We keep getting calls from firms that clean solar arrays on roofs. They do it with poles and a hose, it's slow, and people end up walking near edges. I want us to build a radio-controlled robot that drives over the panels and scrubs them with rotating brushes and purified water. It should do at least a metre of width per pass at 35 m/min, work in both directions without turning round, and look after its own hose: 15 m of slack, with up to 150 N of drag from the supply line. Roofs go up to 20°, with 150 mm gaps between panels and clamps standing 20 mm proud. Glass cracks under point loads, so keep the average contact pressure below 15 kPa, gaps included.

Site facts: water comes at up to 8 bar through half-inch hose couplings. The chargers in the vans are for 25.9 V lithium packs. I need an hour and three quarters per charge at an average draw of 500 W. Make it IP65. A safety line has to hook on and hold 2 kN without upsetting anything else. If somebody hits stop or the radio drops out, it must stay put on the slope with the water off. It travels assembled in a trailer bay 1.9 m long and 1.6 m wide. Total mass no more than 110 kg, and it has to strip down by hand, no tools, so that two people never lift more than 65 kg between them.

We'd make about 50 a year and sell it as a premium machine: reliability comes before price, but don't gold-plate it. You know our shop: a small sheet-metal and machining outfit. There's no money for injection moulds, and two people do all the assembly.

# The design

**What the roof asks**

I size for 95 kg, a tally of the parts, although the mass budget is 83 kg. That is 932 N. On 20° the machine must pull 932 × sin 20° = 319 N, plus 150 N of hose: 469 N. The other cases are 2 kN on the safety line, a brush unit let fall, and hose pull at the reel.

**Spreading the load on glass**

Four wheels, each 120 mm wide and touching over 20 mm, would press at 932 / (4 × 0.12 × 0.02) = 97 kPa. Tracks win. Each is 120 mm wide with its wheels 615 mm apart, and the pads have about 33 mm of flat in every 50 mm. That gives 9.6 kPa on full contact and 12.7 kPa across a 150 mm gap.

The wheelbase also decides what gap it can cross. With the centre of mass about 200 mm up, a 20° slope moves its line of action 73 mm downhill. A hose pull of 150 N, about 400 mm up, moves it another 150 × 397 / 876 = 68 mm. That leaves 307 − 141 = 166 mm of track beyond it, against a gap of 150 mm.

The belt is a bought T10 timing belt with a guide rib, and soft TPU pads are welded to it over every fifth tooth. The wheels are turned from acetal. The idler slides 24 mm inward; the 6.5 mm rib needs π × 6.5 = 20.4 mm to pass over both rims.

**Driving and turning**

Each track has a 250 W gearmotor giving 12 N m, geared 2:1 by belt to about 23 N m at the wheel. At the 82.8 mm pitch radius that is 278 N a side, 556 N in all, against 469 N. At 77 rpm, 52 teeth of 10 mm make 40 m/min. Turning on the spot on level glass takes about 0.54 × 932 × 0.615 / 4 = 77 N m, or 103 N a track at 750 mm centres.

Grip is less certain than torque: 469 N on a normal load of 876 N needs a friction of 0.54 on wet glass, and drawing hose from a nearly empty drum (319 + 282) / 876 = 0.69.

**A brush at each end**

One brush would mean turning round, or driving dirty tracks over clean glass on the way back. Two brushes, 1,310 mm apart, wash both ways. Six 200 mm segments make a 1,200 mm brush, wider than the tracks. A seventh would take the overall width from 1,415 to 1,615 mm, too wide for the trailer.

A motor on the end of the brush would leave about 200 mm of glass unwashed beside a parapet. I put a 63 mm tubular gearmotor inside the 80 mm core tube. An aluminium jacket carries its heat to within 1 mm of the tube, and O-rings shut it into a length of tube without holes. Nearly 5 mm of brush sleeve still parts the tube from the water, so the motor's temperature has to be worked out.

**Arms that float and come off by hand**

Each unit hangs on two 8 mm aluminium arms, 225 mm from pivot to brush axis. It can rise 25°, and fall 10° with its stop screws backed off. The arm's tail bears up against a buffered M8 stop screw 50 mm behind the pivot, so one turn lowers the brush by 1.25 × 225 / 50 = 5.6 mm.

Rigid brushes would lift the tracks at every clamp. Bolted pivots would need tools, so I use 16 mm pins with R-clips. Each pin overhangs from a 24 mm seat of frame and welded boss, reamed as one. I estimate 4.8 kN on a pin if a unit is let fall, still to be tested. At the worst shim setting that gives 4,800 × 13 / 395 = 158 MPa, where 303 stainless yields at 190 or more; the weld-softened seat is still to be calculated.

**Keeping the hose off the tracks**

A towed hose without a reel gets under the tracks whenever the robot comes back. A reel with a fixed mouth has the same trouble on one side. The reel therefore lies flat on a swivel, and its mouth follows the hose above the hoods.

The drum takes five layers, about 17 m. A 3 N m spring winds in the slack. Four springs of 67 N on two linings give 4 × 67 × 2 × 0.35 × 0.0675 = 12.7 N m of drag. With the spring that is 15.7 N m, so hose pays out at about 151 N from a full drum and 282 N from an empty one, and the robot can only just tow 150 N.

Taking 290 N at the mouth, the swivel's upper bearing takes 290 × 142 / 61 = 675 N, modest for a 6004.

**A safety line that leaves the reel alone**

An eye on a chassis corner would foul the brushes and swing the robot round. The eye bolt, rated at 230 kg, stands in a collar that turns on the swivel's fixed housing, so a line level with the deck pulls along the bolt whichever way it leaves. From there the load goes into a 5 mm 6061 deck, two folded portals, and gussets to the inner frames.

**Power, stopping and cables**

The 25.9 V, 45 Ah pack holds 1,166 Wh. It slides onto a sealed dock and is held by one knob. Motors at their ratings draw 2 × 12.5 + 2 × 7.5 = 40 A, behind a 50 A fuse.

The stop button and the receiver's stop contact are in series with the supply to the relay coils, gate drivers, brakes and valves. Opening either cuts the drives, sets the spring-applied brakes and shuts the water. Brush cables cross the pivots in free loops to plugs beside them. Water passes through the hollow swivel to a filter and valve for each brush.

**Making fifty a year**

Frames, deck and arms are laser-cut 6061. Folded pieces are 5052, which bends without cracking. Holes that need a fit are drilled or reamed afterwards. Round pieces are turned: acetal where they run wet, stainless for axles. The reel case is thermoformed ASA, which needs only a former, with 4° of draft on its nose. The control box, belt cases and hose guides are printed PA12.

**Assembly and service**

Weld the chassis and ream its pivots. Fit carriers, motors and wheels, slip the tracks on from outside, then bolt on the side bars and tension. Add tray, portals, control box and valves, then the deck with its finished reel. Pin on the brush units and slide in the battery. A roller drops out with its motor and bearing plates once its motor is unplugged and five screws are out at each end.

**Check against the brief**

- Width washed: met, 1,200 mm, both ways.
- Speed: met by gearing, 40 m/min.
- Slope of 20°: to be tested. Rated torque leaves 87 N for rolling and brush drag, which is tight; turning there, or drawing hose uphill from a nearly empty drum, calls on the motors' peak; grip is uncertain. Too much drag would call for stronger gearmotors, too little grip for another pad compound.
- Gaps: not met, and to be tested. On a 20° slope with 150 N of hose pull, only 16 mm is in hand before the machine tips into a 150 mm gap; the 282 N that draws hose from a nearly empty drum would tip it. The wheels must stand 765 mm apart, and the outer support rollers 230 mm from the middle instead of 165, just inside the gap's edge at 382 − 150 = 232 mm. That leaves 230 − 73 − 128 = 29 mm at 282 N; turning then takes a quarter more torque. The stop button stands beside a track motor and would move out with it, to 507 mm from the swivel, where the hose coupling passes 16 mm below the button's top. So button, cables and hose mouth have to be laid out afresh with the tracks.
- Clamps: clearance met; beside the tracks the roller carriers are lowest, at 25 mm. Climbing a clamp under a track is to be tried.
- Pressure: met, 12.7 kPa average at a gap.
- Hose: length met, about 17 m. Towing 150 N has 1 N in hand and hangs on the linings' friction, so it is to be tested. The drag springs must be stronger, which raises the 282 N too, so tipping, grip and the reel's bracket must be reckoned again.
- Water at 8 bar and IP65: to be tested; the half-inch coupling is drawn.
- Run time: met, 25.9 × 45 / 500 = 2.33 h, which allows 24% of fade. A 35 Ah pack would give 1.81 h, and 4% of fade would use up the margin.
- Safety line: the eye bolt is rated above 2 kN; deck and frames to be proof-loaded. The line can cross the hose where that hangs down from its mouth, so the operator must keep them apart. The manual must have the line anchored straight above the strip being washed, its slack taken in as the robot climbs, and the hose fed from straight below, so that they lead off opposite ways. Whether the buyer will work by that rule is still to be asked.
- Stop: the circuit does what is asked; brake holding to be tested. Staying put isn't shown: each brake must hold 469 × 0.0828 / 4 = 9.7 N m at its gearbox, which its specification must state, and the pads need that friction of 0.54.
- Trailer: met, 1,685 × 1,415 mm with handles and cables; 1,835 mm long with the longer tracks.
- Mass: within 110 kg by either figure, but probably over my 83 kg budget. Stripped, the chassis is about 57 kg; to be weighed with the longer tracks.
- Price: not costed.

Weak spots: there is no edge sensor, so the operator must watch. Downward sensors on both hoods must stop the tracks at an edge but not at a gap; their reach follows from the stopping distance, to be measured. A rope horn on the reel would be taken for an anchor, and its bracket is made for 290 N, not 2 kN. So a strap glued on top of the reel's hoop holds the rope, and peels open if anyone hangs a line on it. The hoop must never be an anchor either. A strip across the drive shaft's end would leave the belt's opening above it free to fingers, so the belt guard is a welded cap over the whole end of the motor cover. Its edge clears the pads by 7 mm. A finger laid between two pads can still get under it, so the manual must have the battery out before anyone handles a track. Bystanders stay at risk until the drive belt's opening is also shut behind the pads, down to the track belt. The controller will run hot on a summer roof and needs a heat test. Its board has no heat path out of the printed box yet; one must be drawn first.

**Still too short, and blind to edges**

The longer tracks, the edge sensors, the stronger drag springs, the shut belt opening and the board's heat path are not in the model that follows. All of them hold up release.

design.py (build123d, millimetres) builds the pieces and their assembly, and ends with product, the parts list, where each made piece names the folder of its shop programs. Part 1 of 4:

FILE: design.py
"""Tracked twin-brush solar panel washer with a swivelling hose reel."""
import functools
import math

from build123d import *


# In the robot's own frame X is travel and Y runs along the brushes; it stands with its front toward -Y.
# Below the reel it repeats after half a turn about Z:
# sizes are those of the right track (-Y, driven at +X) and the front brush (+X, motor at -Y).

# Standards
PITCH = {3: 0.5, 4: 0.7, 5: 0.8, 6: 1, 8: 1.25, 10: 1.5}  # ISO metric coarse
CLEAR = {3: 3.4, 4: 4.5, 5: 5.5, 6: 6.6, 8: 9}
CLINCH = {5: (6.4, 8.7, 2), 6: (8.7, 11, 4)}  # self-clinching nuts: shank, body, height
G14, G14_PITCH, G14_CORE = 13.16, 1.337, 11.8  # ISO 228 G1/4
BEARING_BORE, BEARING_D, BEARING_W = 20, 42, 12  # 6004-2RS
SHOULDER_D, RELIEF_D, SEAT_D = 25, 36, 41.98  # abutments of its inner and outer ring; N7 seat
GROOVE_D, GROOVE_W = 19, 1.3  # DIN 471 20 x 1.2
T10, T10_LAND, T10_BACK = 10, 0.93, 1.24  # DIN 7721 T10: pitch; land and back from the pitch line
T10_TOOTH, T10_GAP = (5.3, 3.5, 2.5), (6.6, 3.4, 3.4)  # wide, narrow, deep; the gap is form N
TAPPING_PILOT = 3.3  # ISO 7049 ST4.2
LEAD = 0.5  # lead-in chamfer

# Tracks
TRACK_Y, TRACK_W, TRACK_TEETH = 375, 120, 175
WHEEL_X, AXLE_Z, WHEEL_TEETH = 307.5, 100, 52
GUIDE, GUIDE_GROOVE = (13, 6.5), 13.6  # the belt's guide rib and the groove that it runs in
PADS, PAD_L, PAD_H, PAD_PITCH, PAD_START, TOOTH_START = 35, 42, 16, 50, 32.5, 2.5
PAD_FOOT = (10, 0.8)  # TPU of 55 Shore A, welded over one tooth, so that the pad stays flat round the wheels
RIM_R, HUB_R, WEB_T = 70, 36, 20
WHEEL_SEAT, WHEEL_BORE = 57, 41.97  # P7, with C3 bearings: the turning outer rings stay tight in the aluminium on a hot roof
WEB_BORE, WEB_FLANGE, WEB_SCREW_R = 50, (45, 12), 36  # the acetal wheel is screwed and dowelled to its hub
HUB_SCREW_R, HUB_SCREWS, HUB_TAP, DOWEL, DOWEL_L, DOWEL_IN = 28, 3, 18, 6, 24, 15
DOWEL_TIGHT, DOWEL_SEAT, DOWEL_FREE = DOWEL - 0.05, DOWEL - 0.02, DOWEL + 0.05  # pressed into plastic, pressed into metal, sliding
WHEEL_R = WHEEL_TEETH * T10 / math.tau - T10_LAND
GUIDE_ROOT_R = WHEEL_R - 7

# Chassis
FRAME_Y, FRAME_T, FRAME_H = 270, 8, 50
BAR_Y, BAR_T, BAR_L, BAR_H = 443, 10, 910, 40
CROSS_X, CROSS, CROSS_WALL, SLEEVE_HOLE = 140, 30, 3, 12.2
PLUG, PLUG_L, PLUG_HOLES, PLUG_TAP = 23.6, 75, (38, 63), 23
AXLE_L, AXLE_SEAT, AXLE_TAP = BAR_Y - FRAME_Y - FRAME_T, BAR_Y - TRACK_Y - WHEEL_SEAT, 25
TAKE_UP, SLACKEN, JACK_X, COLLAR_D, COLLAR_L = 10, 24, -235, 26, 18  # slackened, the idler lets the guide rib pass over the wheels
BLOCK, BLOCK_T, BLOCK_L, BLOCK_HOLE, BLOCK_AXIS = 20, 22, 32, 10.5, 12
PIVOT_X, STOP_X, TAIL_R, ARM_DROP, ARM_LIFT = 430, 380, 12, -10, 25
STOP_BUFFER, STOP_BUFFER_TAP, STOP_TURNS = 20, 6, 7  # a buffer on each stop screw catches a brush unit that is let fall
STOP_Z = AXLE_Z + TAIL_R + STOP_BUFFER + STOP_TURNS * PITCH[8] + BLOCK / 2
ARM_BACK, LIFT_STOP_ALONG = 65, 45  # slant of the edge of the arm that meets the lift stop, and where
CARRIER_L, CARRIER_W, CARRIER_T, CHEEK_H, CAP_SCREW_X = 100, 124, 12, 90, 33
ROLLER_X, ROLLER_D, ROLLER_L, ROLLER_Z, ROLLER_PIN, ROLLER_SEAT = 25, 40, 99, 40.7, 10, 6
CROSS_TOP = AXLE_Z + CROSS / 2

# Track drive
MOTOR_TEETH, PULLEY_TEETH, BELT_TEETH, BELT_W, BELT_Y, BELT_CENTRES, BELT_START = 18, 36, 53, 25, 297.5, 126.75, 2.15
MOTOR_Z, SHAFT_L, SHAFT_END = AXLE_Z + BELT_CENTRES, 28, BELT_Y - FRAME_Y + 13
MOTOR_PILOT, MOTOR_SCREW_R, MOTOR_SHAFT, MOTOR_SLOT, PULLEY_W, PULLEY_FLANGE = 50, 32.5, 19, 3, BELT_W + 2, 60
MOTOR_SOCKETS, SOCKET_TURN, SOCKET_R = (-192, -236), 195, 54  # M23 for power, M17 for brake and encoder
RISER_R, COVER_L, COVER_Y, COVER_SKIRT, COVER_SCREWS = 47, 152, 312, 36, (12, 30)
CASE_RADII, CASE_WALL, CASE_SCREW = (61.5, 35.5), 2, 68
GUARD_Y, GUARD_L, GUARD_H, GUARD_DOWN, GUARD_TAB = 323, 58, 24, 6, 18  # a tab on each leg reaches the cover's lower screw
THIN, SHEET, PLATE = 1.5, 3, 4

# Centre section
DECK_L, DECK_W, DECK_T, DECK_Z, DECK_STRIP, DECK_WAIST = 370, 514, 5, 247, 67, 356
DECK_TOP = DECK_Z + DECK_T
DECK_SCREW, DECK_SLOT, DECK_HANDLE_Y = (174, 225), (110, 215), 240
PORTAL_W, PORTAL_LEG, PORTAL_RAIL, PORTAL_FLANGE, PORTAL_BOLTS = 510, 50, 42, 32, (216, 244)
GUSSET_L, GUSSET_RAIL, GUSSET_NECK, GUSSET_FOOT, GUSSET_FLANGE = 270, 20, 52, 48, 42  # neck and foot: from the middle
GUSSET_Z, GUSSET_SCREWS = 137, (-36, 0, 36)
REAR_RAIL, RAIL_TIE_Y = 20, 30  # the rail over the battery; a slot for a cable tie
TRAY_Z, TRAY_W = 62, 520
FLOOR_Z = TRAY_Z + SHEET
BATTERY, BATTERY_Y, BATTERY_GRIP = (250, 146, 80), -125, (112, 46, 58)  # it slides out through the rear portal; span, reach and height of its handle
SLIDE_END, SLIDE_H, SLIDE_PLAY, KNOB_AT, EAR_T = -340, 22, 1.5, (-228, 156), 4
DOCK, DOCK_NOSE, DOCK_Z, DOCK_SCREWS = (34, 70, 54), (44, 22, 14), 32, [(17, -24), (17, 24)]
BATTERY_X, BATTERY_Z = BATTERY[0] - CROSS_X - CROSS / 2 - SHEET, CROSS_TOP + SHEET
BOX, BOX_Y, BOX_WALL, BOX_RIM, BOX_BAND = (230, 176, 110), 163, 3, 8, 6
LID_SCREWS = [(x, y) for x in (-109, 0, 109) for y in (-82, 82)]
BOX_FEET = [(x, y) for x in (-80, 80) for y in (-55, 55)]
BOARD, BOARD_Z = (200, 150, 1.6), 18
BOARD_HOLES = [(s * x, y) for s in (-1, 1) for x, y in ((94, 69), (80, -1), (82, -52), (38, -39))] + [(0, -69), (0, 69)]
GLAND_Z, GASKET_T, GASKET_GAP, BOX_LIP = 85, 3, 2, 1.2
SIDE_GLANDS = [(-66, 12), (-43, 12), (-17, 16), (22, 16)]  # valve, encoder, brush, track motor
END_GLANDS, VENT_X = [(-50, 12), (-20, 12), (22, 16), (52, 16)], 50  # stop button, receiver, battery minus and plus
WATER_Z, FILTER_X, VALVE_X, VALVE_L, SHELF, SHELF_T = 139, 165, 240, 45, (165, 76), 5
VALVE_SCREWS, VALVE_SOCKET, TIE_XS, TUBE_D, TUBE_BORE = (10, 35), (0, 0, 34), (205, 278), 10, 6.5
RECEIVER, RECEIVER_AT, RECEIVER_SCREWS = (120, 90, 32), (-90, -160), [(-20, 24), (35, -36)]
BUTTON_AT, BUTTON_HOLE = (-396, 188), 22.3  # outside the reel's sweep; IEC 60947-5-1 cut-out
POST_X, POST_Z, POST_FOOT, POST_W, POST_SCREW = -358.5, 163, 40, 56, 38
HANDLE_SPAN, HANDLE_H = 120, 42

# Swivel and reel
HOUSING_H, HOUSING_D, HOUSING_FLANGE, HOUSING_PILOT, HOUSING_SCREW_R = 70, 58, 104, 52, 44
TETHER_Z, TETHER_SEAT, TETHER_H, TETHER_R, TETHER_NOSE, TETHER_TURN = 36, 52, 25, 36, 48, 120  # the safety line's eye swings round above the deck's handles
TETHER_BORE, TETHER_BUSH_L, TETHER_LIP = 56, 27.5, 2
TETHER_GROOVE, TETHER_CLIP_Z = (49, 2.15), TETHER_Z + TETHER_BUSH_L + 0.3  # DIN 471 52 x 2
FLANGE_D, FLANGE_SCREW_R, SPIGOT_D, WATER_BORE = 58, 23.5, 18, 10
SPINDLE_Z, UNION, UNION_PORT_Z, STAY_SCREW_Z = 236, 36, 194, 214
BRACKET_Z, BRACKET_T, SEAM_Z, REEL_R, REEL_HALF, SHELL, LIP = 348, 6, 444, 195, 90, 2.7, 2
BRACKET_TOP = BRACKET_Z + BRACKET_T
REEL_SIDE = [(REEL_R, 0), (190, 70), (158, REEL_HALF)]
REEL_RECESS = [(152, REEL_HALF), (147, 86), (0, 86)]
NOSE, NOSE_H, NOSE_R, DRAFT = [(85, -195), (258, -195), (182, 44), (40, -60)], 64, 10, 4
WELLS, WELL_R, WELL_D, WELL_SCREW_R = (22, 125, 236), 190, 30, 186
SHELL_SCREW_R, COVER_D, CAP_D = 75, 288, 40
DRAIN_R, DRAIN_D, DRAINS = 145, 8, 3  # in the lower shell's floor, clear of the bracket: they keep the drag dry
MOUTH_Y, MOUTH_X, MOUTH_Z, MOUTH_W, MOUTH_H = -204, 185, 428, 70, 62
MOUTH_PLATE = [(160, 362), (255, 362), (255, 506), (120, 506), (120, 387), (160, 381)]
ROPE_STRAP = (24, 22, 25)  # inside width and height, and breadth; it stows a hank of rope on the hoop, and the safety line is hooked into the eye bolt under the reel
CLEAT_X, CLEAT, CLEAT_PITCH, CLEAT_BACK, CLEAT_DOWN = 190, (80, 48, 17), 36, 36, 10  # wide, long, high
HOOP_TURN, HOOP_OUT, HOOP_SPAN, HOOP_H, HOOP_W, HOOP_FOOT, HOOP_SCREW = -10, 165, 276, 216, 36, 36, (113, 9)
DRUM_Z, DRUM_H, DRUM_HUB, DRUM_D, DRUM_SCREW_R, DRUM_PORT = 381, 115, 100, 320, 38, 97
REEL_AXLE, ARBOR, ARBOR_FLAT, ARBOR_L, SPRING_D, SPRING_H, SPRING_SCREW_R = 25, 16, 14, 29, 210, 24, 116
NECK_D, NECK_Z, SEAL_OFFSET = 18, 76, 12.4  # the seals run on a thin neck, where they drag least
PORT_RELIEF, SEAL_RAMP = (20, 13), 2.8  # across, long; the upper seal slides in over 20 degree ramps, clear of the port's edge
LOCK_R, LOCK_TURN, LOCK_THREAD, LOCK_PIN, LOCK_TRAVEL, LOCK_BEVEL = 120, 135, 12, 6, 6, 35
LOCK_L, LOCK_GAP = 22, 2  # the plunger is turned until its bevel faces the rewinding teeth, 1.5 to 3 short of home, and locked by a nut inside the case
LOCK_WINDOW = 28  # in the lower shell, for that nut and its socket spanner
RATCHET_TEETH, RATCHET_TOOTH, RATCHET_ROOT, RATCHET_TIP, RATCHET_T = 12, 14, 88, 128, 2
LINING, DRAG_BORE, DRAG_SPACER, DRUM_TAP = (100, 170, 2), 58, (10, 10), 18
DRAG_SPRING, DRAG_WIRE, DRAG_COILS, DRAG_FREE, DRAG_POCKET = 12, 1.5, 6, 28, (13, 15)  # four, of 67 N each
DRAG_Z = DRUM_Z - THIN - DRAG_SPACER[1]
DRAG_TOP = DRAG_Z + 2 * LINING[2] + RATCHET_T + SHEET
DRAG_FITTED = DRUM_Z + DRAG_POCKET[1] - DRAG_TOP
CLAMP, CLAMP_SCREW, CLAMP_BITE = (24, 34, 18), 12, 1  # wide, high, thick; it anchors the hose half a turn from the elbow
HOSE_BEND, CLAMP_HORN = 42, (-10, 60, 24)  # the hose's least radius; start, sweep and height of the horn that it lies on when all is paid out
HOSE_D, HOSE_TURNS, HOSE_LAYERS = 12, 7, 5
FIRST_TURN_R = (DRUM_HUB + HOSE_D - CLAMP_BITE) / 2
FAIRLEAD, FAIRLEAD_OUT, FAIRLEAD_SCREWS = (118, 98, 26), 18, [(x, y) for x in (-12, 48) for y in (-55, 55)]
LONG_ROLLER, LONG_ROLLER_Z, GUIDE_PIN, GUIDE_PIN_SEAT = (22, 99), 34, 5, 4.95
SHORT_ROLLER, SHORT_ROLLER_X, SHORT_ROLLER_IN, ROLLER_PIN_L = (18, 50), 23, 3.2, 60  # behind the long rollers and overlapping both; the kink guard stops on them
COUPLING_AT, COUPLING_WAY = (188, -458, 297), (0.15, -0.9, -0.41)

# Brush unit; its flat pieces are drawn about the brush axis
BRUSH_X, BRUSH_Z, BRUSH_D, BRUSH_L, SEGMENTS, TUFTS, TUFT_PITCH = 655, 110, 220, 1200, 6, 24, 25
HOOD_L, HOOD_START = 1250, (-147, 40)
HOOD_FACETS = [(40, 90), (120, 34), (124, -7), (122, -55), (61, -90)]  # width and heading, from the beam outward
BEAM, BEAM_AT, BEAM_WALL = (20, 60), (-153, 10), 2
END_Y = HOOD_L / 2
INSIDE_L = HOOD_L - 2 * PLATE
ROW = [(54 * k, 32) for k in range(-2, 3)]
AXLE_SCREWS, STUB_WASHER = [(-32, 0), (32, 0)], 52
ARM_Y, ARM_T, ARM_BOSS, BUSH_D, PIN_D = 255, 8, 22, 20, 16
BUSH_COLLAR, PIVOT_SHIM = 28, 2  # 0 to 4 of shims under each collar take up what the two weldments stray
PIVOT_BOSS_D, PIVOT_BOSS_L, PIVOT_PILOT = 30, 16, 15  # boss and frame are welded on a plug in their pilot holes, and then reamed as one
SADDLE_PLAY = 0.5  # the pin lifts the collar clear of its saddle
PIN_CLIP, PIN_EYE = FRAME_Y + FRAME_T + PIVOT_BOSS_L - ARM_Y + PIVOT_SHIM + 2, -9.5  # cross holes for the clip and the pull ring
ARM_BRACKET = (80, 94, 32)  # wide, high, lip
HOOD_HANDLE, BUFFER_AT = (-137, 122), (605, 116)  # y, z
DOUBLER = (400, 34)
SKIRT_SCREWS, SKIRT_PITCH, SKIRT_Z, SKIRT, STRIP = 7, 200, 91, (1236, 50, 3), (20, 2)
INLET_ALONG, INLET_Y, INLET_D, INLET_NECK, INLET_OUT = 40, -75, 28, 20, 7
PIPE_D, PIPE_WALL, PIPE_ALONG, PIPE_UNDER, NOZZLES, NOZZLE_PITCH = 16, 2, 88, 12, 6, 200
FEED_D, FEED_WALL, FEED_BEND, FEED_HOLE = 10, 1, 30, 10.1
PIPE_FLOAT, PIPE_HOLE, PIPE_TAP = 3, 6.3, 11  # the pipe is screwed to the motor's end plate, and slides on a shoulder screw in the other
JET, NOZZLE_SEAT, BOSS_HOLE = -88, 17.5, 8  # the fans wet the glass ahead of the leading brush, and rinse behind the trailing one
NOZZLE_THREAD, NOZZLE_THREAD_L, NOZZLE_BORE, NOZZLE_FLANGE, NOZZLE_L = 10, 6, 4, 2.5, 7.5  # M10 x 1; each tip is turned by its flats to lie along the pipe, and then clamped by its cap
CORE_D, CORE_WALL, CORE_END, END_HUB_L, END_FLOAT = 80, 2, 610, 35, 1.5
END_SCREW, DRIVE_SCREW, HEAD_SEAT, HEAD_HOLE, CORE_TAP = 18, 18, 34.8, 8.7, 11.5  # the heads of radial screws drive the core tube
DRIVE_FLOAT = 2  # each way, in slots: the end hub alone places the tube
CORE_MOUTH, CORE_MOUTH_L, CORE_RAMP = 77.4, 24.5, 1.5  # the tube is bored past its end holes, so that the rings go in untouched by them
JACKET_D, JACKET_L = 74, 190
CORE_HUB_D, RING_ROOT_D, RING_AT, END_RING_AT, RING_W = 75.2, 71.2, 4.5, 28, 4.2  # O-rings shut the motor into a length of tube without holes
STUB_FLATS, STUB_OUT, BRUSH_MOTOR_Y, BRUSH_MOTOR, BRUSH_SHAFT, STUB_SCREW_R = 16, 649, 560, (63, 200), 14, 24
DRIVE_HUB_Y, DRIVE_HUB_L, KEYWAY = 352, 26, 5.05
PLUG_BOX, PLUG_BOX_AT, SOCKET_AT, PLUG_BOX_SCREWS = (56, 40, 26), (-162, 62), (-175, 64), [(-156, 73), (-156, 51)]
TAB_Y, TAB_AT, TAB_R = -120, (-180, 48), 17  # the unit's own socket, beside the pivots' line, where it is unplugged to come off
CLIP_YS, CLIP_Z, CLIP_EYE, CLIP_T, CLIP_R = (-208, -440), 163, 12, 1.6, 5.8

FOOT = (Align.CENTER, Align.CENTER, Align.MIN)
HEAD = (Align.CENTER, Align.CENTER, Align.MAX)
X, Y, Z = Vector(1, 0, 0), Vector(0, 1, 0), Vector(0, 0, 1)
STANCE = Rot(0, 0, -90)


def polar(r, angle, about=(0, 0)):
    return about[0] + r * math.cos(math.radians(angle)), about[1] + r * math.sin(math.radians(angle))


def circle(r, count, start=0, about=(0, 0)):
    return [polar(r, start + 360 * k / count, about) for k in range(count)]


def heading(angle):
    x, z = polar(1, angle)
    return Vector(x, 0, z)


def corners(x, y):
    return [(-x, -y), (x, -y), (-x, y), (x, y)]


def face(at, up, x=None):
    return Plane(at, x_dir=x, z_dir=up)


def level(z, up=Z):
    return Plane((0, 0, z), x_dir=X, z_dir=up)


def beside(line, d):
    """The polyline that runs d to the left of line."""
    points = [Vector(p) for p in line]
    lefts = [Z.cross(b - a).normalized() for a, b in zip(points, points[1:])]
    moved = [p + (m + n) * (d / (1 + m.dot(n))) for p, m, n in zip(points, lefts[:1] + lefts, lefts + lefts[-1:])]
    return [(p.X, p.Y) for p in moved]


def outline(points, plane=Plane.XY):
    """A sketch through (x, y) or (x, y, corner radius)."""
    area = sum(a[0] * b[1] - b[0] * a[1] for a, b in zip(points, points[1:] + points[:1]))
    with BuildSketch() as sketch:
        Polygon(*[p[:2] for p in (points if area > 0 else points[::-1])], align=None)
        for p in points:
            if p[2:] and p[2]:
                fillet(sketch.vertices().sort_by_distance((*p[:2], 0))[0], p[2])
    return plane * sketch.sketch


def lefts(line):
    return [(b[0] - a[0]) * (c[1] - b[1]) > (b[1] - a[1]) * (c[0] - b[0]) for a, b, c in zip(line, line[1:], line[2:])]


def folded(line, t, r, plane=Plane.XY):
    """The section of a sheet that lies to the left of line, bent with the inside radius r."""
    near = [0, *(r + t * left for left in lefts(line)), 0]
    far = [0, *(r + t * (not left) for left in lefts(line)), 0]
    return outline([(*p, k) for p, k in zip(line, near)] + [(*p, k) for p, k in zip(beside(line, t), far)][::-1], plane)


def turned(profile):
    """The half section of a round piece from (radius, z) or (radius, z, chamfer)."""
    points = []
    for before, p, after in zip(profile[-1:] + profile, profile, profile[1:] + profile[:1]):
        here = Vector(*p[:2])
        cut = [here + (Vector(*q[:2]) - here).normalized() * p[2] for q in (before, after)] if p[2:] else [here]
        points += [(q.X, q.Y) for q in cut]
    return outline(points, Plane.XZ)


def groove(r, root, start, width):
    return [(r, start), (root, start), (root, start + width), (r, start + width)]


def holes(plane, points, d, depth):
    with Locations(plane), Locations(*points):
        Cylinder(d / 2, depth, align=HEAD, mode=Mode.SUBTRACT)


def drilled(plane, points, d, depth):
    holes(plane, points, d, depth)
    with Locations(plane.offset(-depth)), Locations(*points):
        Cone(0, d / 2, 0.3 * d, align=HEAD, mode=Mode.SUBTRACT)


def tapped(plane, points, d, depth):
    """Blind threads, drilled three pitches deeper."""
    holes(plane, points, d, depth)
    holes(plane, points, round(d - PITCH[d], 1), depth + 3 * PITCH[d])


def tooth_gaps(teeth, z):
    """The T10 grooves of a pulley, the first on +X."""
    r, (wide, narrow, deep) = teeth * T10 / math.tau - T10_LAND, T10_GAP
    mouth = wide + (wide - narrow) / deep
    with BuildSketch(Plane.XY.offset(z)) as gaps:
        with PolarLocations(r, teeth):
            Polygon((-deep, -narrow / 2), (1, -mouth / 2), (1, mouth / 2), (-deep, narrow / 2), align=None)
    return gaps.sketch


def pulley_section(teeth):
    with BuildSketch() as section:
        Circle(teeth * T10 / math.tau - T10_LAND)
        add(tooth_gaps(teeth, 0), mode=Mode.SUBTRACT)
    return section.face()


def on_belt(s, h, teeth, centres):
    """The point s along a belt's pitch line and h outside it, and the heading of its outward normal; pulleys at x = 0 and centres."""
    r1, r2 = (n * T10 / math.tau for n in teeth)
    lean = math.degrees(math.asin((r1 - r2) / centres))
    run, wrap = centres * math.cos(math.radians(lean)), r2 * math.radians(180 - 2 * lean)
    if s < run:
        return polar(s, -lean, polar(r1 + h, 90 - lean)), 90 - lean
    if s < run + wrap:
        heading = 90 - lean - math.degrees((s - run) / r2)
        return polar(r2 + h, heading, (centres, 0)), heading
    if s < 2 * run + wrap:
        return polar(s - run - wrap, 180 + lean, polar(r2 + h, lean - 90, (centres, 0))), lean - 90
    heading = lean - 90 - math.degrees((s - 2 * run - wrap) / r1)
    return polar(r1 + h, heading), heading


def loop(r1, r2, centres):
    """The outline that wraps two circles, at x = 0 and centres."""
    top = 90 - math.degrees(math.asin((r1 - r2) / centres))
    with BuildSketch() as section:
        with BuildLine():
            first = ThreePointArc(polar(r1, top), (-r1, 0), polar(r1, -top))
            second = ThreePointArc(polar(r2, -top, (centres, 0)), (centres + r2, 0), polar(r2, top, (centres, 0)))
            Line(first @ 1, second @ 0)
            Line(second @ 1, first @ 0)
        make_face()
    return section.sketch


def belt_section(count, start, teeth, centres):
    wide, narrow, deep = T10_TOOTH
    tooth = [(-wide / 2, 0), (-narrow / 2, deep), (narrow / 2, deep), (wide / 2, 0)]
    inside = [on_belt((start + k * T10 + u) % (count * T10), 0.1 * (not d) - T10_LAND - d, teeth, centres)[0] for k in range(count) for u, d in tooth]
    with BuildSketch() as section:
        add(loop(*(n * T10 / math.tau + T10_BACK for n in teeth), centres))
        Polygon(*inside[::-1], align=None, mode=Mode.SUBTRACT)
    return section.sketch


TRACK_LOOP = ((WHEEL_TEETH, WHEEL_TEETH), 2 * WHEEL_X)
DRIVE_LOOP = ((PULLEY_TEETH, MOTOR_TEETH), BELT_CENTRES)
LIFT_STOP = polar(COLLAR_D / 2, ARM_LIFT + ARM_BACK + 90, polar(LIFT_STOP_ALONG, ARM_LIFT + ARM_BACK, polar(TAIL_R, ARM_LIFT + 90, (PIVOT_X, 0))))
IDLER_SLOT = ((SLACKEN - TAKE_UP) / 2 - WHEEL_X, 0)
HUB_DOWELS, WEB_DOWELS = (circle(r, HUB_SCREWS, 180 / HUB_SCREWS) for r in (HUB_SCREW_R, WEB_SCREW_R))
POST_TAPS = [(WHEEL_X + s * POST_SCREW, POST_Z - AXLE_Z) for s in (-1, 1)]
CLEAT_XS = [CLEAT_X + s * CLEAT_PITCH / 2 for s in (-1, 1)]
BLOCK_TAPS = [(JACK_X, k * BLOCK_HOLE) for k in (-1, 1)]
STOP_TAPS = [(s * STOP_X + k * BLOCK_HOLE, STOP_Z - AXLE_Z) for s in (1, -1) for k in (-1, 1)]
MOTOR_HOLES = circle(MOTOR_SCREW_R, 4, 45, (WHEEL_X, BELT_CENTRES))
LOCK_WINDOW_AT = polar(LOCK_R, 180 - LOCK_TURN)
HOOP_PLACE = Rot(0, 0, HOOP_TURN) * Pos(0, HOOP_OUT)
HOOP_HOLES = [tuple((HOOP_PLACE * Pos(p)).position)[:2] for p in corners(*HOOP_SCREW)]
HOOD_LINE = [HOOD_START]
for width, slant in HOOD_FACETS:
    HOOD_LINE.append(polar(width, slant, HOOD_LINE[-1]))
HOOD_OUT, SLOPE, FALL = HOOD_LINE[-1][0], HOOD_FACETS[1][1], HOOD_FACETS[3][1]
INLET_AT = polar(INLET_ALONG, SLOPE, HOOD_LINE[1])
PIPE_AT = polar(PIPE_UNDER, FALL - 90, polar(PIPE_ALONG, FALL, HOOD_LINE[3]))
FEED_LINE = [polar(7, SLOPE, polar(PIPE_UNDER, SLOPE - 90, INLET_AT)), *beside(HOOD_LINE, -PIPE_UNDER)[2:4], polar(-4.5, FALL, PIPE_AT)]
SKIRT_YS = [(k - (SKIRT_SCREWS - 1) / 2) * SKIRT_PITCH for k in range(SKIRT_SCREWS)]
NOZZLE_YS = [(k - (NOZZLES - 1) / 2) * NOZZLE_PITCH for k in range(NOZZLES)]
SHELF_HOLES = [(VALVE_X + x - CROSS_X + CROSS / 2, 0) for x in VALVE_SCREWS]
CORE_SCREWS = (END_SCREW - CORE_END, DRIVE_SCREW - DRIVE_HUB_Y, CORE_END - END_SCREW)
SEGMENT_L = BRUSH_L / SEGMENTS
SEGMENT_YS = [(k - (SEGMENTS - 1) / 2) * SEGMENT_L for k in range(SEGMENTS)]
SEGMENT_WAYS = [1] + [-1] * (SEGMENTS - 1)  # the first is turned end for end, so that no screw enters the motor's chamber
SEGMENT_SCREWS = [y - way * (SEGMENT_L - TUFT_PITCH) / 2 for y, way in zip(SEGMENT_YS, SEGMENT_WAYS)]


# Chassis

def make_cross_tube():
    with BuildPart() as tube:
        with BuildSketch(Plane.XZ):
            Rectangle(CROSS, CROSS)
            Rectangle(CROSS - 2 * CROSS_WALL, CROSS - 2 * CROSS_WALL, mode=Mode.SUBTRACT)
        extrude(amount=BAR_Y, both=True)
        holes(level(CROSS / 2), [(0, s * (BAR_Y - y)) for s in (-1, 1) for y in PLUG_HOLES], CLEAR[6], CROSS_WALL)
        holes(Plane.YZ.offset(CROSS / 2), [(s * y, 0) for s in (-1, 1) for y in PORTAL_BOLTS], SLEEVE_HOLE, CROSS)
    return tube.part


def make_tube_plug():
    with BuildPart() as plug:
        with BuildSketch():
            Rectangle(PLUG_L, PLUG, align=(Align.MIN, Align.CENTER))
        extrude(amount=-PLUG)
        chamfer(plug.edges().filter_by(Axis.Z).group_by(Axis.X)[-1], 1)
        holes(Plane.XY, [(x, 0) for x in PLUG_HOLES], 6, PLUG)
        tapped(face((0, 0, -CROSS / 2 + CROSS_WALL), -X), [(0, 0)], 8, PLUG_TAP)
    return plug.part


def make_inner_frame():
    x, z = LIFT_STOP  # above the arm, so that nothing hangs below the frame to strike a module's edge
    h, ear, end, lug = FRAME_H / 2, z + 14, PIVOT_X + FRAME_H / 2, GUSSET_Z - AXLE_Z + 12
    tip = [(STOP_X, -h, 0), (end, 4 - h, 8), (end, h, 16), (x + 15, ear, 12)]
    seat = [(GUSSET_FOOT + 20, h, 10), (GUSSET_FOOT, lug, 8), (-GUSSET_FOOT, lug, 8), (-GUSSET_FOOT - 20, h, 10)]  # for the deck's gusset
    with BuildPart() as frame:
        extrude(outline(tip + [(WHEEL_X, ear), (WHEEL_X, h), *seat, (-STOP_X + 40, h, 6), (-STOP_X + 20, ear, 12)] + [(-x, y, r) for x, y, r in tip[::-1]]), FRAME_T)
        with BuildSketch():  # riser for the motor
            with Locations((WHEEL_X, BELT_CENTRES)):
                Circle(RISER_R)
                Rectangle(2 * RISER_R, BELT_CENTRES, align=(Align.CENTER, Align.MAX))
        extrude(amount=FRAME_T)
        with BuildSketch():
            with Locations((-CROSS_X, 0), (CROSS_X, 0)):
                Rectangle(CROSS + 0.4, CROSS + 0.4)
            with Locations(IDLER_SLOT):
                SlotCenterToCenter(TAKE_UP + SLACKEN, CLEAR[8])
            with Locations((WHEEL_X, BELT_CENTRES)):  # the motor slides up to tighten its belt
                SlotCenterToCenter(MOTOR_SLOT, MOTOR_PILOT + 0.4, rotation=90)
            with Locations(*MOTOR_HOLES):
                SlotCenterToCenter(MOTOR_SLOT, CLEAR[6], rotation=90)
            with Locations((WHEEL_X, 56)):
                RectangleRounded(56, 50, 12)
            SlotOverall(190, 20)
        extrude(amount=FRAME_T, mode=Mode.SUBTRACT)
        top = level(FRAME_T)
        holes(top, [(WHEEL_X + s * CASE_SCREW, 0) for s in (-1, 1)], CLEAR[4], FRAME_T)
        holes(top, [(-PIVOT_X, 0), (PIVOT_X, 0)], PIN_D, FRAME_T)
        holes(top, [(WHEEL_X, 0)] + [(s * LIFT_STOP[0], LIFT_STOP[1]) for s in (-1, 1)], CLEAR[8], FRAME_T)
        holes(top, [(x, GUSSET_Z - AXLE_Z) for x in GUSSET_SCREWS], 7, FRAME_T)
        holes(top, BLOCK_TAPS + STOP_TAPS + POST_TAPS, 5, FRAME_T)
        for s in (-1, 1):
            tapped(face((WHEEL_X + s * RISER_R, BELT_CENTRES, FRAME_T / 2), s * X, -Y), [(d, 0) for d in COVER_SCREWS], 4, 10)
    return frame.part


def make_pivot_saddle():
    """Carries a brush unit by the collar of its bush, in line with the hole, while the pin goes in or out"""
    seat = BUSH_COLLAR / 2 + SADDLE_PLAY
    with BuildPart() as saddle:
        extrude(outline([(-21, -21, 3), (16, -21, 1), (16, -17, 1), (8, -seat, 4), (-seat, -seat, seat), (-seat, 8, 2), (-21, 8, 2)]), PLATE / 2, both=True)
    return saddle.part


def make_pivot_boss():
    """Lengthens the seat of the pin that a brush arm overhangs on"""
    bore, r = PIN_D / 2, PIVOT_BOSS_D / 2
    with BuildPart() as boss:
        revolve(turned([(bore, 0), (r, 0), (r, PIVOT_BOSS_L, 1), (bore, PIVOT_BOSS_L)]))
    return boss.part


def make_side_bar():
    end = [(BAR_L / 2 - 55, -BAR_H / 2, 10), (BAR_L / 2, -5, 4), (BAR_L / 2, BAR_H / 2, 4)]
    with BuildPart() as bar:
        extrude(outline(end + [(-x, y, r) for x, y, r in end[::-1]]), BAR_T)
        with BuildSketch(), Locations(IDLER_SLOT):
            SlotCenterToCenter(TAKE_UP + SLACKEN, CLEAR[8])
        extrude(amount=BAR_T, mode=Mode.SUBTRACT)
        holes(level(BAR_T), [(-CROSS_X, 0), (CROSS_X, 0), (WHEEL_X, 0)], CLEAR[8], BAR_T)
        holes(level(BAR_T), BLOCK_TAPS, 5, BAR_T)
    return bar.part


def make_valve_shelf():
    with BuildPart() as shelf:
        with BuildSketch():
            RectangleRounded(*SHELF, 4, align=(Align.MIN, Align.CENTER))
            with Locations(*[(x - CROSS_X + CROSS / 2, 0) for x in TIE_XS]), GridLocations(0, SHELF[1] - 20, 1, 2):  # bridges for cable ties
                SlotOverall(10, 4, mode=Mode.SUBTRACT)
        extrude(amount=SHELF_T)
        holes(level(SHELF_T), SHELF_HOLES, CLEAR[4], SHELF_T)
    return shelf.part


def make_screw_block():
    """Carries a track's jack screw or an arm's stop screw."""
    with BuildPart() as block:
        Box(BLOCK_L, BLOCK, BLOCK_T, align=FOOT)
        holes(level(BLOCK_T), [(-BLOCK_HOLE, 0), (BLOCK_HOLE, 0)], CLEAR[5], BLOCK_T)
        holes(face((0, BLOCK / 2, BLOCK_AXIS), Y), [(0, 0)], 8, BLOCK)
    return block.part


def make_axle_collar():
    """Takes a jack screw's push on the idler axle, or stops a lifted arm."""
    with BuildPart() as collar:
        revolve(turned([(4.25, 0), (COLLAR_D / 2, 0, LEAD), (COLLAR_D / 2, COLLAR_L, 1), (4.25, COLLAR_L)]))
    return collar.part


# Tracks

def make_wheel_axle():  # the inner rings stand still, so their seats are g6: they slide on by hand, and float
    r, first, last = BEARING_BORE / 2 - 0.01, AXLE_SEAT, AXLE_SEAT + 2 * WHEEL_SEAT
    with BuildPart() as axle:
        revolve(turned([(0, 0), (r, 0, LEAD), *groove(r, GROOVE_D / 2, first - GROOVE_W, GROOVE_W),
                        *groove(r, SHOULDER_D / 2, first + BEARING_W, last - first - 2 * BEARING_W),
                        *groove(r, GROOVE_D / 2, last, GROOVE_W), (r, AXLE_L, LEAD), (0, AXLE_L)]))
        for end in (level(0, -Z), level(AXLE_L)):
            tapped(end, [(0, 0)], 8, AXLE_TAP)
    return axle.part


def make_wheel_hub():
    half, seat, floor, web, pilot = TRACK_W / 2, WHEEL_BORE / 2, WHEEL_SEAT - BEARING_W, WEB_T / 2, WEB_BORE / 2 - 0.03
    flange, back = WEB_FLANGE[0], web + WEB_FLANGE[1]
    with BuildPart() as hub:
        revolve(turned([(seat, -half, LEAD), (pilot, -half, 1), (pilot, web), (flange, web, LEAD), (flange, back), (seat + 2, back), (seat + 2, half - HUB_TAP), (HUB_R, half - HUB_TAP),
                        (HUB_R, half, LEAD), (seat, half, LEAD), *groove(seat, RELIEF_D / 2, floor, -2 * floor)]))
        holes(level(back), circle(WEB_SCREW_R, HUB_SCREWS), 6, WEB_FLANGE[1])
        holes(level(back), WEB_DOWELS, DOWEL_SEAT, WEB_FLANGE[1])
        holes(level(half), circle(HUB_SCREW_R, HUB_SCREWS), 5, HUB_TAP)
        holes(level(half), HUB_DOWELS, DOWEL_SEAT, HUB_TAP)
    return hub.part


def wheel_blank():
    half, web = TRACK_W / 2, WEB_T / 2
    dish = [(WHEEL_R, half, 1), (RIM_R, half, 1), (RIM_R, web, 3), (WEB_BORE / 2, web, LEAD)]
    with BuildPart() as blank:
        revolve(turned([*groove(WHEEL_R, GUIDE_ROOT_R, -GUIDE_GROOVE / 2, GUIDE_GROOVE), *dish, *[(r, -z, c) for r, z, c in dish[::-1]]]))
    return blank.part


def make_track_wheel():
    with BuildPart() as wheel:
        add(wheel_blank())
        extrude(tooth_gaps(WHEEL_TEETH, -TRACK_W / 2), TRACK_W, mode=Mode.SUBTRACT)
        holes(level(WEB_T / 2), circle(WEB_SCREW_R, HUB_SCREWS), CLEAR[6], WEB_T)
        holes(level(WEB_T / 2), WEB_DOWELS, DOWEL_FREE, WEB_T)
    return wheel.part


def make_wheel_pulley():
    r, bore, pilot = PULLEY_TEETH * T10 / math.tau - T10_LAND, RELIEF_D / 2, WHEEL_BORE / 2 - 0.03
    with BuildPart() as pulley:
        revolve(turned([(bore, -2.8), (pilot, -2.8, LEAD), (pilot, 0), (40, 0, LEAD), (40, 4), (r, 4, LEAD), (r, 31, LEAD), (49, 31, LEAD), (49, 10), (bore, 10)]))
        extrude(tooth_gaps(PULLEY_TEETH, 4), PULLEY_W, mode=Mode.SUBTRACT)
        holes(level(10), circle(HUB_SCREW_R, HUB_SCREWS), CLEAR[5], 10)
        holes(level(10), HUB_DOWELS, DOWEL_FREE, 10)
    return pulley.part


def make_carrier_cap():
    with BuildPart() as cap:
        Box(CARRIER_L, CARRIER_W, CARRIER_T, align=FOOT)
        holes(level(CARRIER_T), corners(CAP_SCREW_X, (CARRIER_W - CARRIER_T) / 2), CLEAR[5], CARRIER_T)
        holes(level(CARRIER_T), [(0, TRACK_Y - BAR_Y + y) for y in PLUG_HOLES], CLEAR[6], CARRIER_T)
    return cap.part


def make_carrier_cheek():
    half, notch, axles = CARRIER_L / 2, CROSS / 2 + 0.3, ROLLER_Z - CROSS_TOP
    side = [(half - 12, -CHEEK_H), (half, 12 - CHEEK_H), (half, 0), (notch, 0), (notch, -CROSS - 6, 5.5)]
    with BuildPart() as cheek:
        extrude(outline(side + [(-p[0], *p[1:]) for p in side[::-1]]), -CARRIER_T)
        holes(Plane.XY, [(-ROLLER_X, axles), (ROLLER_X, axles)], ROLLER_PIN + 0.1, ROLLER_SEAT)
        holes(Plane.XY, [(0, axles)], CLEAR[6], CARRIER_T)
        tapped(face((0, 0, -CARRIER_T / 2), Y, X), [(-CAP_SCREW_X, 0), (CAP_SCREW_X, 0)], 5, 16)
    return cheek.part


def make_support_roller():
    r, bore, half = ROLLER_D / 2, ROLLER_PIN / 2 + 0.1, ROLLER_L / 2
    with BuildPart() as roller:
        revolve(turned([(bore, -half), (r, -half, 1), *groove(r, r - 5, -GUIDE_GROOVE / 2, GUIDE_GROOVE), (r, half, 1), (bore, half)]))
    return roller.part


def make_roller_axle():
    with BuildPart() as axle:
        Cylinder(ROLLER_PIN / 2, CARRIER_W - 2 * (CARRIER_T - ROLLER_SEAT))
        chamfer(axle.edges().filter_by(GeomType.CIRCLE), LEAD)
    return axle.part


def make_pulley_flange():
    """Goes on after the drive belt, and holds the motor's pulley on its shaft"""
    return make_ring(CLEAR[6], PULLEY_FLANGE, THIN)


def make_motor_cover():
    with BuildPart() as cover:
        with BuildSketch():
            for r, mode in ((RISER_R + THIN, Mode.ADD), (RISER_R, Mode.SUBTRACT)):
                with Locations((0, -COVER_SKIRT)):
                    SlotCenterToCenter(2 * COVER_SKIRT, 2 * r, rotation=90, mode=mode)
            split(bisect_by=face((0, -COVER_SKIRT, 0), Y))
        extrude(amount=-COVER_L)
        holes(face((RISER_R + THIN, 0, FRAME_Y + FRAME_T / 2 - COVER_Y), X, -Y), [(d, 0) for d in COVER_SCREWS], 5, 2 * (RISER_R + THIN))
    return cover.part


def make_belt_case():
    high, ears = COVER_Y - FRAME_Y - FRAME_T, [(0, s * CASE_SCREW) for s in (-1, 1)]
    with BuildPart() as case:
        with BuildSketch():
            add(loop(*(r + CASE_WALL for r in CASE_RADII), BELT_CENTRES))
            SlotCenterToCenter(2 * CASE_SCREW, 11, rotation=90)
        extrude(amount=high)
        extrude(level(CASE_WALL) * loop(*CASE_RADII, BELT_CENTRES), high, dir=Z, mode=Mode.SUBTRACT)
        holes(level(4), [(BELT_CENTRES, 0)], 2 * MOTOR_SCREW_R + 16, 4)  # clear of the motor's screws
        holes(level(CASE_WALL), [(0, 0)], BEARING_BORE + 2, CASE_WALL)
        holes(level(high), ears, TAPPING_PILOT, high)
    return case.part


def make_belt_guard():
    """A welded cap that shuts the end of the motor cover to fingers, down to the pads"""
    half, tab, edge, low = RISER_R + 2 * THIN, GUARD_L - GUARD_TAB, -GUARD_H / 2, GUARD_DOWN - COVER_SKIRT
    with BuildPart() as guard:
        for r, start, mode in ((half, 0, Mode.ADD), (half - THIN, THIN, Mode.SUBTRACT)):
            with BuildSketch(Plane.XZ.offset(-start)):
                with Locations((0, GUARD_DOWN)):
                    Circle(r)
                    Rectangle(2 * r, 2 * r, align=(Align.CENTER, Align.MAX))
            extrude(amount=start - GUARD_L, mode=mode)
        split(bisect_by=level(edge))
        for x in (-half, half - THIN):
            extrude(outline([(GUARD_L, 0), (tab - 6, 0), (tab - 6, edge), (tab, edge, 3), (tab, low, 3), (GUARD_L, low, 3)], Plane.YZ.offset(x)), THIN)
        holes(Plane.YZ.offset(half), [(GUARD_Y - FRAME_Y - FRAME_T / 2, GUARD_DOWN - d) for d in COVER_SCREWS], 5, 2 * half)
    return guard.part


# Centre section

def make_tray():
    half, high = CROSS_X - CROSS / 2, CROSS_TOP - TRAY_Z
    with BuildPart() as tray:
        extrude(folded([(-half, high), (-half, 0), (half, 0), (half, high)], SHEET, 4, Plane.XZ), TRAY_W / 2, both=True)
        holes(Plane.YZ.offset(half), [(s * y, AXLE_Z - TRAY_Z) for s in (-1, 1) for y in PORTAL_BOLTS], 7, 2 * half)
        holes(level(SHEET), [(x, BOX_Y + y) for x, y in BOX_FEET], CLEAR[4], SHEET)
        with BuildSketch():
            for y, long in ((-80, 280), (BOX_Y, 80)):  # drains
                with Locations((0, y)):
                    RectangleRounded(190, long, 15)
        extrude(amount=SHEET, mode=Mode.SUBTRACT)
    return tray.part


def portal_frame():
    low, high = -CROSS / 2, DECK_Z - AXLE_Z
    with BuildPart() as portal:
        extrude(folded([(PORTAL_FLANGE, high), (0, high), (0, low)], SHEET, 4, Plane.XZ), PORTAL_W / 2, both=True)
        with BuildSketch(Plane.YZ), Locations((0, low)):
            RectangleRounded(PORTAL_W - 2 * PORTAL_LEG, 2 * (high - low - PORTAL_RAIL), 12)
        extrude(amount=SHEET, mode=Mode.SUBTRACT)
        holes(Plane.YZ.offset(SHEET), [(s * y, 0) for s in (-1, 1) for y in PORTAL_BOLTS], CLEAR[6], SHEET)
        holes(level(high), [(DECK_SCREW[0] - CROSS_X - CROSS / 2, s * DECK_SCREW[1]) for s in (-1, 1)], CLINCH[6][0], SHEET)
    return portal.part


def make_portal():
    with BuildPart() as portal:
        add(portal_frame())
        with BuildSketch(Plane.YZ), Locations((RAIL_TIE_Y, DECK_Z - AXLE_Z - PORTAL_RAIL + 8)):
            SlotOverall(10, 4)
        extrude(amount=SHEET, mode=Mode.SUBTRACT)
    return portal.part


def make_rear_portal():
    leg = PORTAL_W / 2 - PORTAL_LEG
    with BuildPart() as portal:
        add(portal_frame())
        with BuildSketch(Plane.YZ), Locations((-BATTERY_Y, 0)):  # room for fingers over the battery
            RectangleRounded(2 * (leg + BATTERY_Y), 2 * (DECK_Z - AXLE_Z - REAR_RAIL), 12)
        extrude(amount=SHEET, mode=Mode.SUBTRACT)
        holes(Plane.YZ.offset(SHEET), [(-KNOB_AT[0], KNOB_AT[1] - AXLE_Z)], CLINCH[6][0], SHEET)
    return portal.part


def make_deck_gusset():
    """Braces the deck along the travel, and leads its handle's load into the inner frame."""
    half, low = GUSSET_L / 2, GUSSET_Z - 12 - DECK_Z
    side = [(GUSSET_FOOT, low, 6), (GUSSET_NECK, -GUSSET_RAIL, 20), (half, -GUSSET_RAIL, 4), (half, -10, 0)]
    with BuildPart() as gusset:
        extrude(folded([(GUSSET_FLANGE, 0), (0, 0), (0, -10)], SHEET, 4, Plane.YZ), half, both=True)
        extrude(outline(side + [(-x, z, r) for x, z, r in side[::-1]], Plane.XZ), -SHEET)
        holes(Plane.XY, [(s * HANDLE_SPAN / 2, FRAME_Y - DECK_HANDLE_Y) for s in (-1, 1)], 7, SHEET)
        holes(Plane.XZ, [(x, GUSSET_Z - DECK_Z) for x in GUSSET_SCREWS], CLINCH[6][0], SHEET)
    return gusset.part


def make_battery_slide():
    """Guides the battery onto its dock, and carries it when drawn out clear of the deck"""
    half, front = BATTERY[1] / 2 + SLIDE_PLAY + SHEET, CROSS_X + CROSS / 2
    with BuildPart() as slide:
        extrude(folded([(-half, SLIDE_H), (-half, 0), (half, 0), (half, SLIDE_H)], SHEET, 4, Plane.YZ.offset(SLIDE_END)), front - SLIDE_END)
        with BuildSketch(), Locations((-240, 0), (-30, 0)):  # drains
            SlotOverall(160, 90)
        extrude(amount=SHEET, mode=Mode.SUBTRACT)
        holes(level(SHEET), [(BATTERY_X + x, y) for x, y in DOCK_SCREWS], CLEAR[5], SHEET)
    return slide.part

def make_button_post():
    """Stands on the left motor's riser"""
    (x, y), low, high = BUTTON_AT, POST_Z - POST_FOOT / 2, POST_Z + POST_FOOT / 2
    near, far, back = y - POST_W / 2, y + POST_W / 2, POST_X - PLATE
    with BuildPart() as post:
        extrude(folded([(RISER_R - WHEEL_X, FRAME_Y), (back, FRAME_Y), (back, far)], PLATE, 5, level(low)), POST_FOOT)
        extrude(outline([(FRAME_Y - 30, low), (FRAME_Y - 30, high), (far, DECK_TOP - 30), (near, DECK_TOP - 30), (near, high + 15, 10), (far, low)], Plane.YZ.offset(back)), PLATE)
        extrude(folded([(POST_X, DECK_TOP - 30), (POST_X, DECK_TOP), (x, DECK_TOP)], PLATE, 5, Plane.XZ.offset(-far)), POST_W)
        with Locations((x, y, DECK_TOP)):
            Cylinder(POST_W / 2, PLATE, align=HEAD)
        holes(level(DECK_TOP), [BUTTON_AT], BUTTON_HOLE, PLATE)
        holes(face((0, FRAME_Y, AXLE_Z), Y, -X), POST_TAPS, CLEAR[5], PLATE)
    return post.part


def make_deck():
    x, y, waist, strip = DECK_L / 2, DECK_W / 2, DECK_WAIST / 2, DECK_W / 2 - DECK_STRIP
    side = [(x, -y, 8), (x, -strip, 3), (waist, -strip + 7, 3), (waist, strip - 7, 3), (x, strip, 3), (x, y, 8)]
    with BuildPart() as deck:
        extrude(outline(side + [(-u, -v, r) for u, v, r in side]), DECK_T)
        for s in (-1, 1):  # windows between the diagonal braces
            extrude(outline([(s * 62, -38, 12), (s * 152, -150, 10), (s * 152, 150, 10), (s * 62, 38, 12)]), DECK_T, mode=Mode.SUBTRACT)
            extrude(outline([(-22, s * 66, 12), (-118, s * (strip - 5), 10), (118, s * (strip - 5), 10), (22, s * 66, 12)]), DECK_T, mode=Mode.SUBTRACT)
        with BuildSketch(), Locations(*corners(*DECK_SLOT)):  # eyes for a lifting sling
            SlotOverall(44, 18)
        extrude(amount=DECK_T, mode=Mode.SUBTRACT)
        top = level(DECK_T)
        holes(top, [(0, 0)], HOUSING_PILOT + 0.4, DECK_T)
        holes(top, circle(HOUSING_SCREW_R, 4, 45) + corners(HANDLE_SPAN / 2, DECK_HANDLE_Y), CLEAR[6], DECK_T)
        holes(top, corners(*DECK_SCREW), 7, DECK_T)
        holes(top, [(RECEIVER_AT[0] + u, RECEIVER_AT[1] + v) for u, v in RECEIVER_SCREWS], CLEAR[4], DECK_T)
    return deck.part


def make_control_box():
    long, wide, high = BOX
    step = BOX_RIM - BOX_WALL
    with BuildPart() as box:
        with BuildSketch():
            RectangleRounded(long, wide, 6)
        extrude(amount=high)
        for z, wall in ((BOX_WALL, BOX_WALL), (high - BOX_BAND - step, BOX_WALL), (high - BOX_BAND, BOX_RIM), (high, BOX_RIM)):
            with BuildSketch(Plane.XY.offset(z)):
                Rectangle(long - 2 * wall, wide - 2 * wall)
        loft(ruled=True, mode=Mode.SUBTRACT)
        with BuildSketch(level(high)):  # the lid seats on this lip
            RectangleRounded(long, wide, 6)
            offset(amount=-BOX_LIP, mode=Mode.SUBTRACT)
        extrude(amount=GASKET_GAP)
        with Locations(level(high)), Locations(*LID_SCREWS):
            Cylinder(5.5, 16, align=HEAD)
        with Locations(*BOARD_HOLES):
            Cylinder(4, BOARD_Z, align=FOOT)
        with Locations(*BOX_FEET):
            Cylinder(6, 12, align=FOOT)
        holes(level(high), LID_SCREWS, 5, 10)
        holes(level(BOARD_Z), BOARD_HOLES, 4, 8)
        holes(level(0, -Z), BOX_FEET, 5, 9.5)
        for s in (-1, 1):
            for y, d in SIDE_GLANDS:
                holes(face((s * long / 2, y, GLAND_Z), s * X), [(0, 0)], d + 0.4, BOX_WALL)
        for x, d in END_GLANDS:
            holes(face((x, -wide / 2, GLAND_Z), -Y), [(0, 0)], d + 0.4, BOX_WALL)
        holes(face((VENT_X, wide / 2, GLAND_Z), Y), [(0, 0)], 12.4, BOX_WALL)
    return box.part


def make_box_gasket():  # closed-cell EPDM, squeezed by a third
    with BuildPart() as gasket:
        with BuildSketch():
            RectangleRounded(*(side - 2 * BOX_LIP - 0.4 for side in BOX[:2]), 5)
            RectangleRounded(BOX[0] - 24, BOX[1] - 24, 4, mode=Mode.SUBTRACT)
        extrude(amount=GASKET_T)
        holes(level(GASKET_T), LID_SCREWS, CLEAR[4], GASKET_T)
    return gasket.part


def make_box_lid():
    with BuildPart() as lid:
        with BuildSketch():
            RectangleRounded(*BOX[:2], 6)
        extrude(amount=SHEET)
        holes(level(SHEET), LID_SCREWS, CLEAR[4], SHEET)
    return lid.part


def make_controller_board():
    with BuildPart() as board:
        Box(*BOARD, align=FOOT)
        holes(level(BOARD[2]), BOARD_HOLES, 3.2, BOARD[2])
    return board.part


# Swivel and reel

def make_swivel_housing():
    seat, top = SEAT_D / 2, HOUSING_H
    with BuildPart() as housing:
        revolve(turned([(seat, -3, LEAD), (HOUSING_PILOT / 2, -3, LEAD), (HOUSING_PILOT / 2, 0), (HOUSING_FLANGE / 2, 0, LEAD), (HOUSING_FLANGE / 2, 12, 1), (HOUSING_D / 2, 12, 3),
                        (HOUSING_D / 2, TETHER_Z), (TETHER_SEAT / 2, TETHER_Z), *groove(TETHER_SEAT / 2, TETHER_GROOVE[0] / 2, TETHER_CLIP_Z, TETHER_GROOVE[1]),
                        (TETHER_SEAT / 2, top, 1), (seat, top, LEAD), *groove(seat, RELIEF_D / 2, top - BEARING_W, 2 * BEARING_W - top - 3)]))
        holes(level(12), circle(HOUSING_SCREW_R, 4, 45), 6, 12)
    return housing.part


def make_tether_bush():
    bore, r, lip = TETHER_SEAT / 2 + 0.2, TETHER_BORE / 2 + 0.04, TETHER_BUSH_L - TETHER_LIP
    with BuildPart() as bush:
        revolve(turned([(bore, 0, LEAD), (r, 0, LEAD), (r, lip), (r + 4, lip), (r + 4, TETHER_BUSH_L), (bore, TETHER_BUSH_L)]))
    return bush.part


def tether_outline():
    with BuildSketch() as sketch:
        with BuildLine():
            arc = CenterArc((0, 0), TETHER_R, 58, 244)
            Polyline(arc @ 1, (TETHER_NOSE, -TETHER_H / 2), (TETHER_NOSE, TETHER_H / 2), arc @ 0)
        make_face()
    return sketch.sketch


def make_tether_collar():
    """Turns on the swivel's housing, so that the safety line always pulls along its eye bolt and never on the reel"""
    with BuildPart() as collar:
        extrude(tether_outline(), TETHER_H)
        holes(level(TETHER_H), [(0, 0)], TETHER_BORE, TETHER_H)
        holes(face((TETHER_NOSE, 0, TETHER_H / 2), X), [(0, 0)], 10, TETHER_NOSE)
    return collar.part


def make_swivel_spindle():  # the hose's pull turns with it, so its seats are g6: it slides into its bearings by hand
    r, clip, shoulder, top = BEARING_BORE / 2 - 0.01, DECK_TOP - 3 - SPINDLE_Z, DECK_TOP + HOUSING_H - SPINDLE_Z, BRACKET_Z - SPINDLE_Z
    spigot = SPIGOT_D / 2 - 0.03
    with BuildPart() as spindle:
        revolve(turned([(WATER_BORE / 2, 0), (r, 0, LEAD), *groove(r, GROOVE_D / 2, clip - GROOVE_W, GROOVE_W),
                        *groove(r, BEARING_BORE / 2 - 0.25, clip + BEARING_W + 2, shoulder - clip - 2 * BEARING_W - 4), (r, shoulder), (SHOULDER_D / 2, shoulder),
                        (SHOULDER_D / 2, top - 8, 2), (FLANGE_D / 2, top - 8, LEAD), (FLANGE_D / 2, top, LEAD), (spigot, top),
                        *groove(spigot, SPIGOT_D / 2 - 1.6, top + BRACKET_T + 6, 2.8), (spigot, top + BRACKET_T + 13, 1), (WATER_BORE / 2, top + BRACKET_T + 13)]))
        holes(level(0, -Z), [(0, 0)], G14, 10)
        holes(level(0, -Z), [(0, 0)], G14_CORE, 14)
        holes(level(top), circle(FLANGE_SCREW_R, 4, 45), 5, 8)
    return spindle.part


def make_bearing_spacer():  # between the swivel's inner rings; its collar keeps it in line until the spindle is in
    bore, r, half = BEARING_BORE / 2 + 0.25, SHOULDER_D / 2 + 0.5, (HOUSING_H + 3) / 2 - BEARING_W
    with BuildPart() as spacer:
        revolve(turned([(bore, -half, LEAD), (r, -half), *groove(r, RELIEF_D / 2 - 0.5, 3 - half, 2 * half - 6), (r, half), (bore, half, LEAD)]))
    return spacer.part


def make_union_stay():
    """Keeps the rotary union's body from turning"""
    y = -UNION / 2
    with BuildPart() as stay:
        extrude(folded([(y, STAY_SCREW_Z - DECK_Z - 10), (y, 0), (y - 24, 0)], THIN, 2, Plane.YZ), 41, both=True)
        holes(Plane.XY, circle(HOUSING_SCREW_R, 4, 45)[2:], CLEAR[6], THIN)
        holes(face((0, y, STAY_SCREW_Z - DECK_Z), Y, X), [(-10, 0), (10, 0)], 5, THIN)
    return stay.part


def make_reel_bracket():
    feet = [tuple((HOOP_PLACE * Pos(s * HOOP_SPAN / 2, t * HOOP_W / 2)).position)[:2] for s, t in ((1, -1), (1, 1), (-1, 1), (-1, -1))]
    (left, rise), (right, _) = MOUTH_PLATE[:2]
    front = face((0, MOUTH_Y, -BRACKET_Z), -Y, X)
    with BuildPart() as bracket:
        extrude(outline([(left, MOUTH_Y + 16), (right, MOUTH_Y + 16), (176, 70, 40), (*feet[1], 5), (*feet[2], 5), (*feet[3], 20), (-85, -75, 40), (left, -130, 20)]), BRACKET_T)
        extrude(outline([(-70, 100, 12), (120, 100, 12), (75, 150, 12), (-50, 170, 12)]), BRACKET_T, mode=Mode.SUBTRACT)
        extrude(folded([(MOUTH_Y, rise - BRACKET_Z), (MOUTH_Y, 0), (MOUTH_Y + 16, 0)], BRACKET_T, 7, Plane.YZ.offset(left)), right - left)
        extrude(outline([(*p, r) for p, r in zip(MOUTH_PLATE, (0, 0, 6, 6, 8, 8))], front), -BRACKET_T)
        with BuildSketch(front), Locations((MOUTH_X, MOUTH_Z)):
            RectangleRounded(MOUTH_W, MOUTH_H, 4)
        extrude(amount=-BRACKET_T, mode=Mode.SUBTRACT)

        holes(front, [(MOUTH_X + x, MOUTH_Z + z) for x, z in FAIRLEAD_SCREWS] + [(x, SEAM_Z + NOSE_H - CLEAT_DOWN) for x in CLEAT_XS], 4, BRACKET_T)
        top = level(BRACKET_T)
        holes(top, [(0, 0)], SPIGOT_D + 0.4, BRACKET_T)
        holes(top, [polar(LOCK_R, LOCK_TURN)], LOCK_THREAD, BRACKET_T)
        holes(top, circle(FLANGE_SCREW_R, 4, 45) + HOOP_HOLES + circle(SHELL_SCREW_R, 3, 90), CLEAR[5], BRACKET_T)
    return bracket.part


def make_reel_hoop():
    half = HOOP_SPAN / 2
    with BuildPart() as hoop:
        extrude(folded([(half - HOOP_FOOT, 0), (half, 0), (half, HOOP_H), (-half, HOOP_H), (-half, 0), (HOOP_FOOT - half, 0)], PLATE, 5, Plane.XZ), HOOP_W / 2, both=True)
        holes(level(PLATE), corners(*HOOP_SCREW), CLINCH[5][0], PLATE)
        holes(level(HOOP_H), [(-HOOP_SCREW[0], 0), (HOOP_SCREW[0], 0)], 9, PLATE)

        holes(Plane.YZ.offset(half), [(0, SEAM_Z - BRACKET_TOP)], 7, HOOP_SPAN)
    return hoop.part


def make_nose_cleat():
    """Ties the top of the mouth plate to the case."""
    wide, long, high = CLEAT
    with BuildPart() as cleat:
        extrude(folded([(0, -high), (0, 0), (long, 0)], THIN, 2, Plane.YZ), wide / 2, both=True)
        fillet(cleat.edges().filter_by(Axis.Z).group_by(Axis.Y)[-1], 8)
        holes(level(THIN), [(x - CLEAT_X, CLEAT_BACK) for x in CLEAT_XS], CLEAR[5], THIN)
        holes(Plane.XZ.offset(THIN), [(x - CLEAT_X, -CLEAT_DOWN) for x in CLEAT_XS], 5, THIN)
    return cleat.part
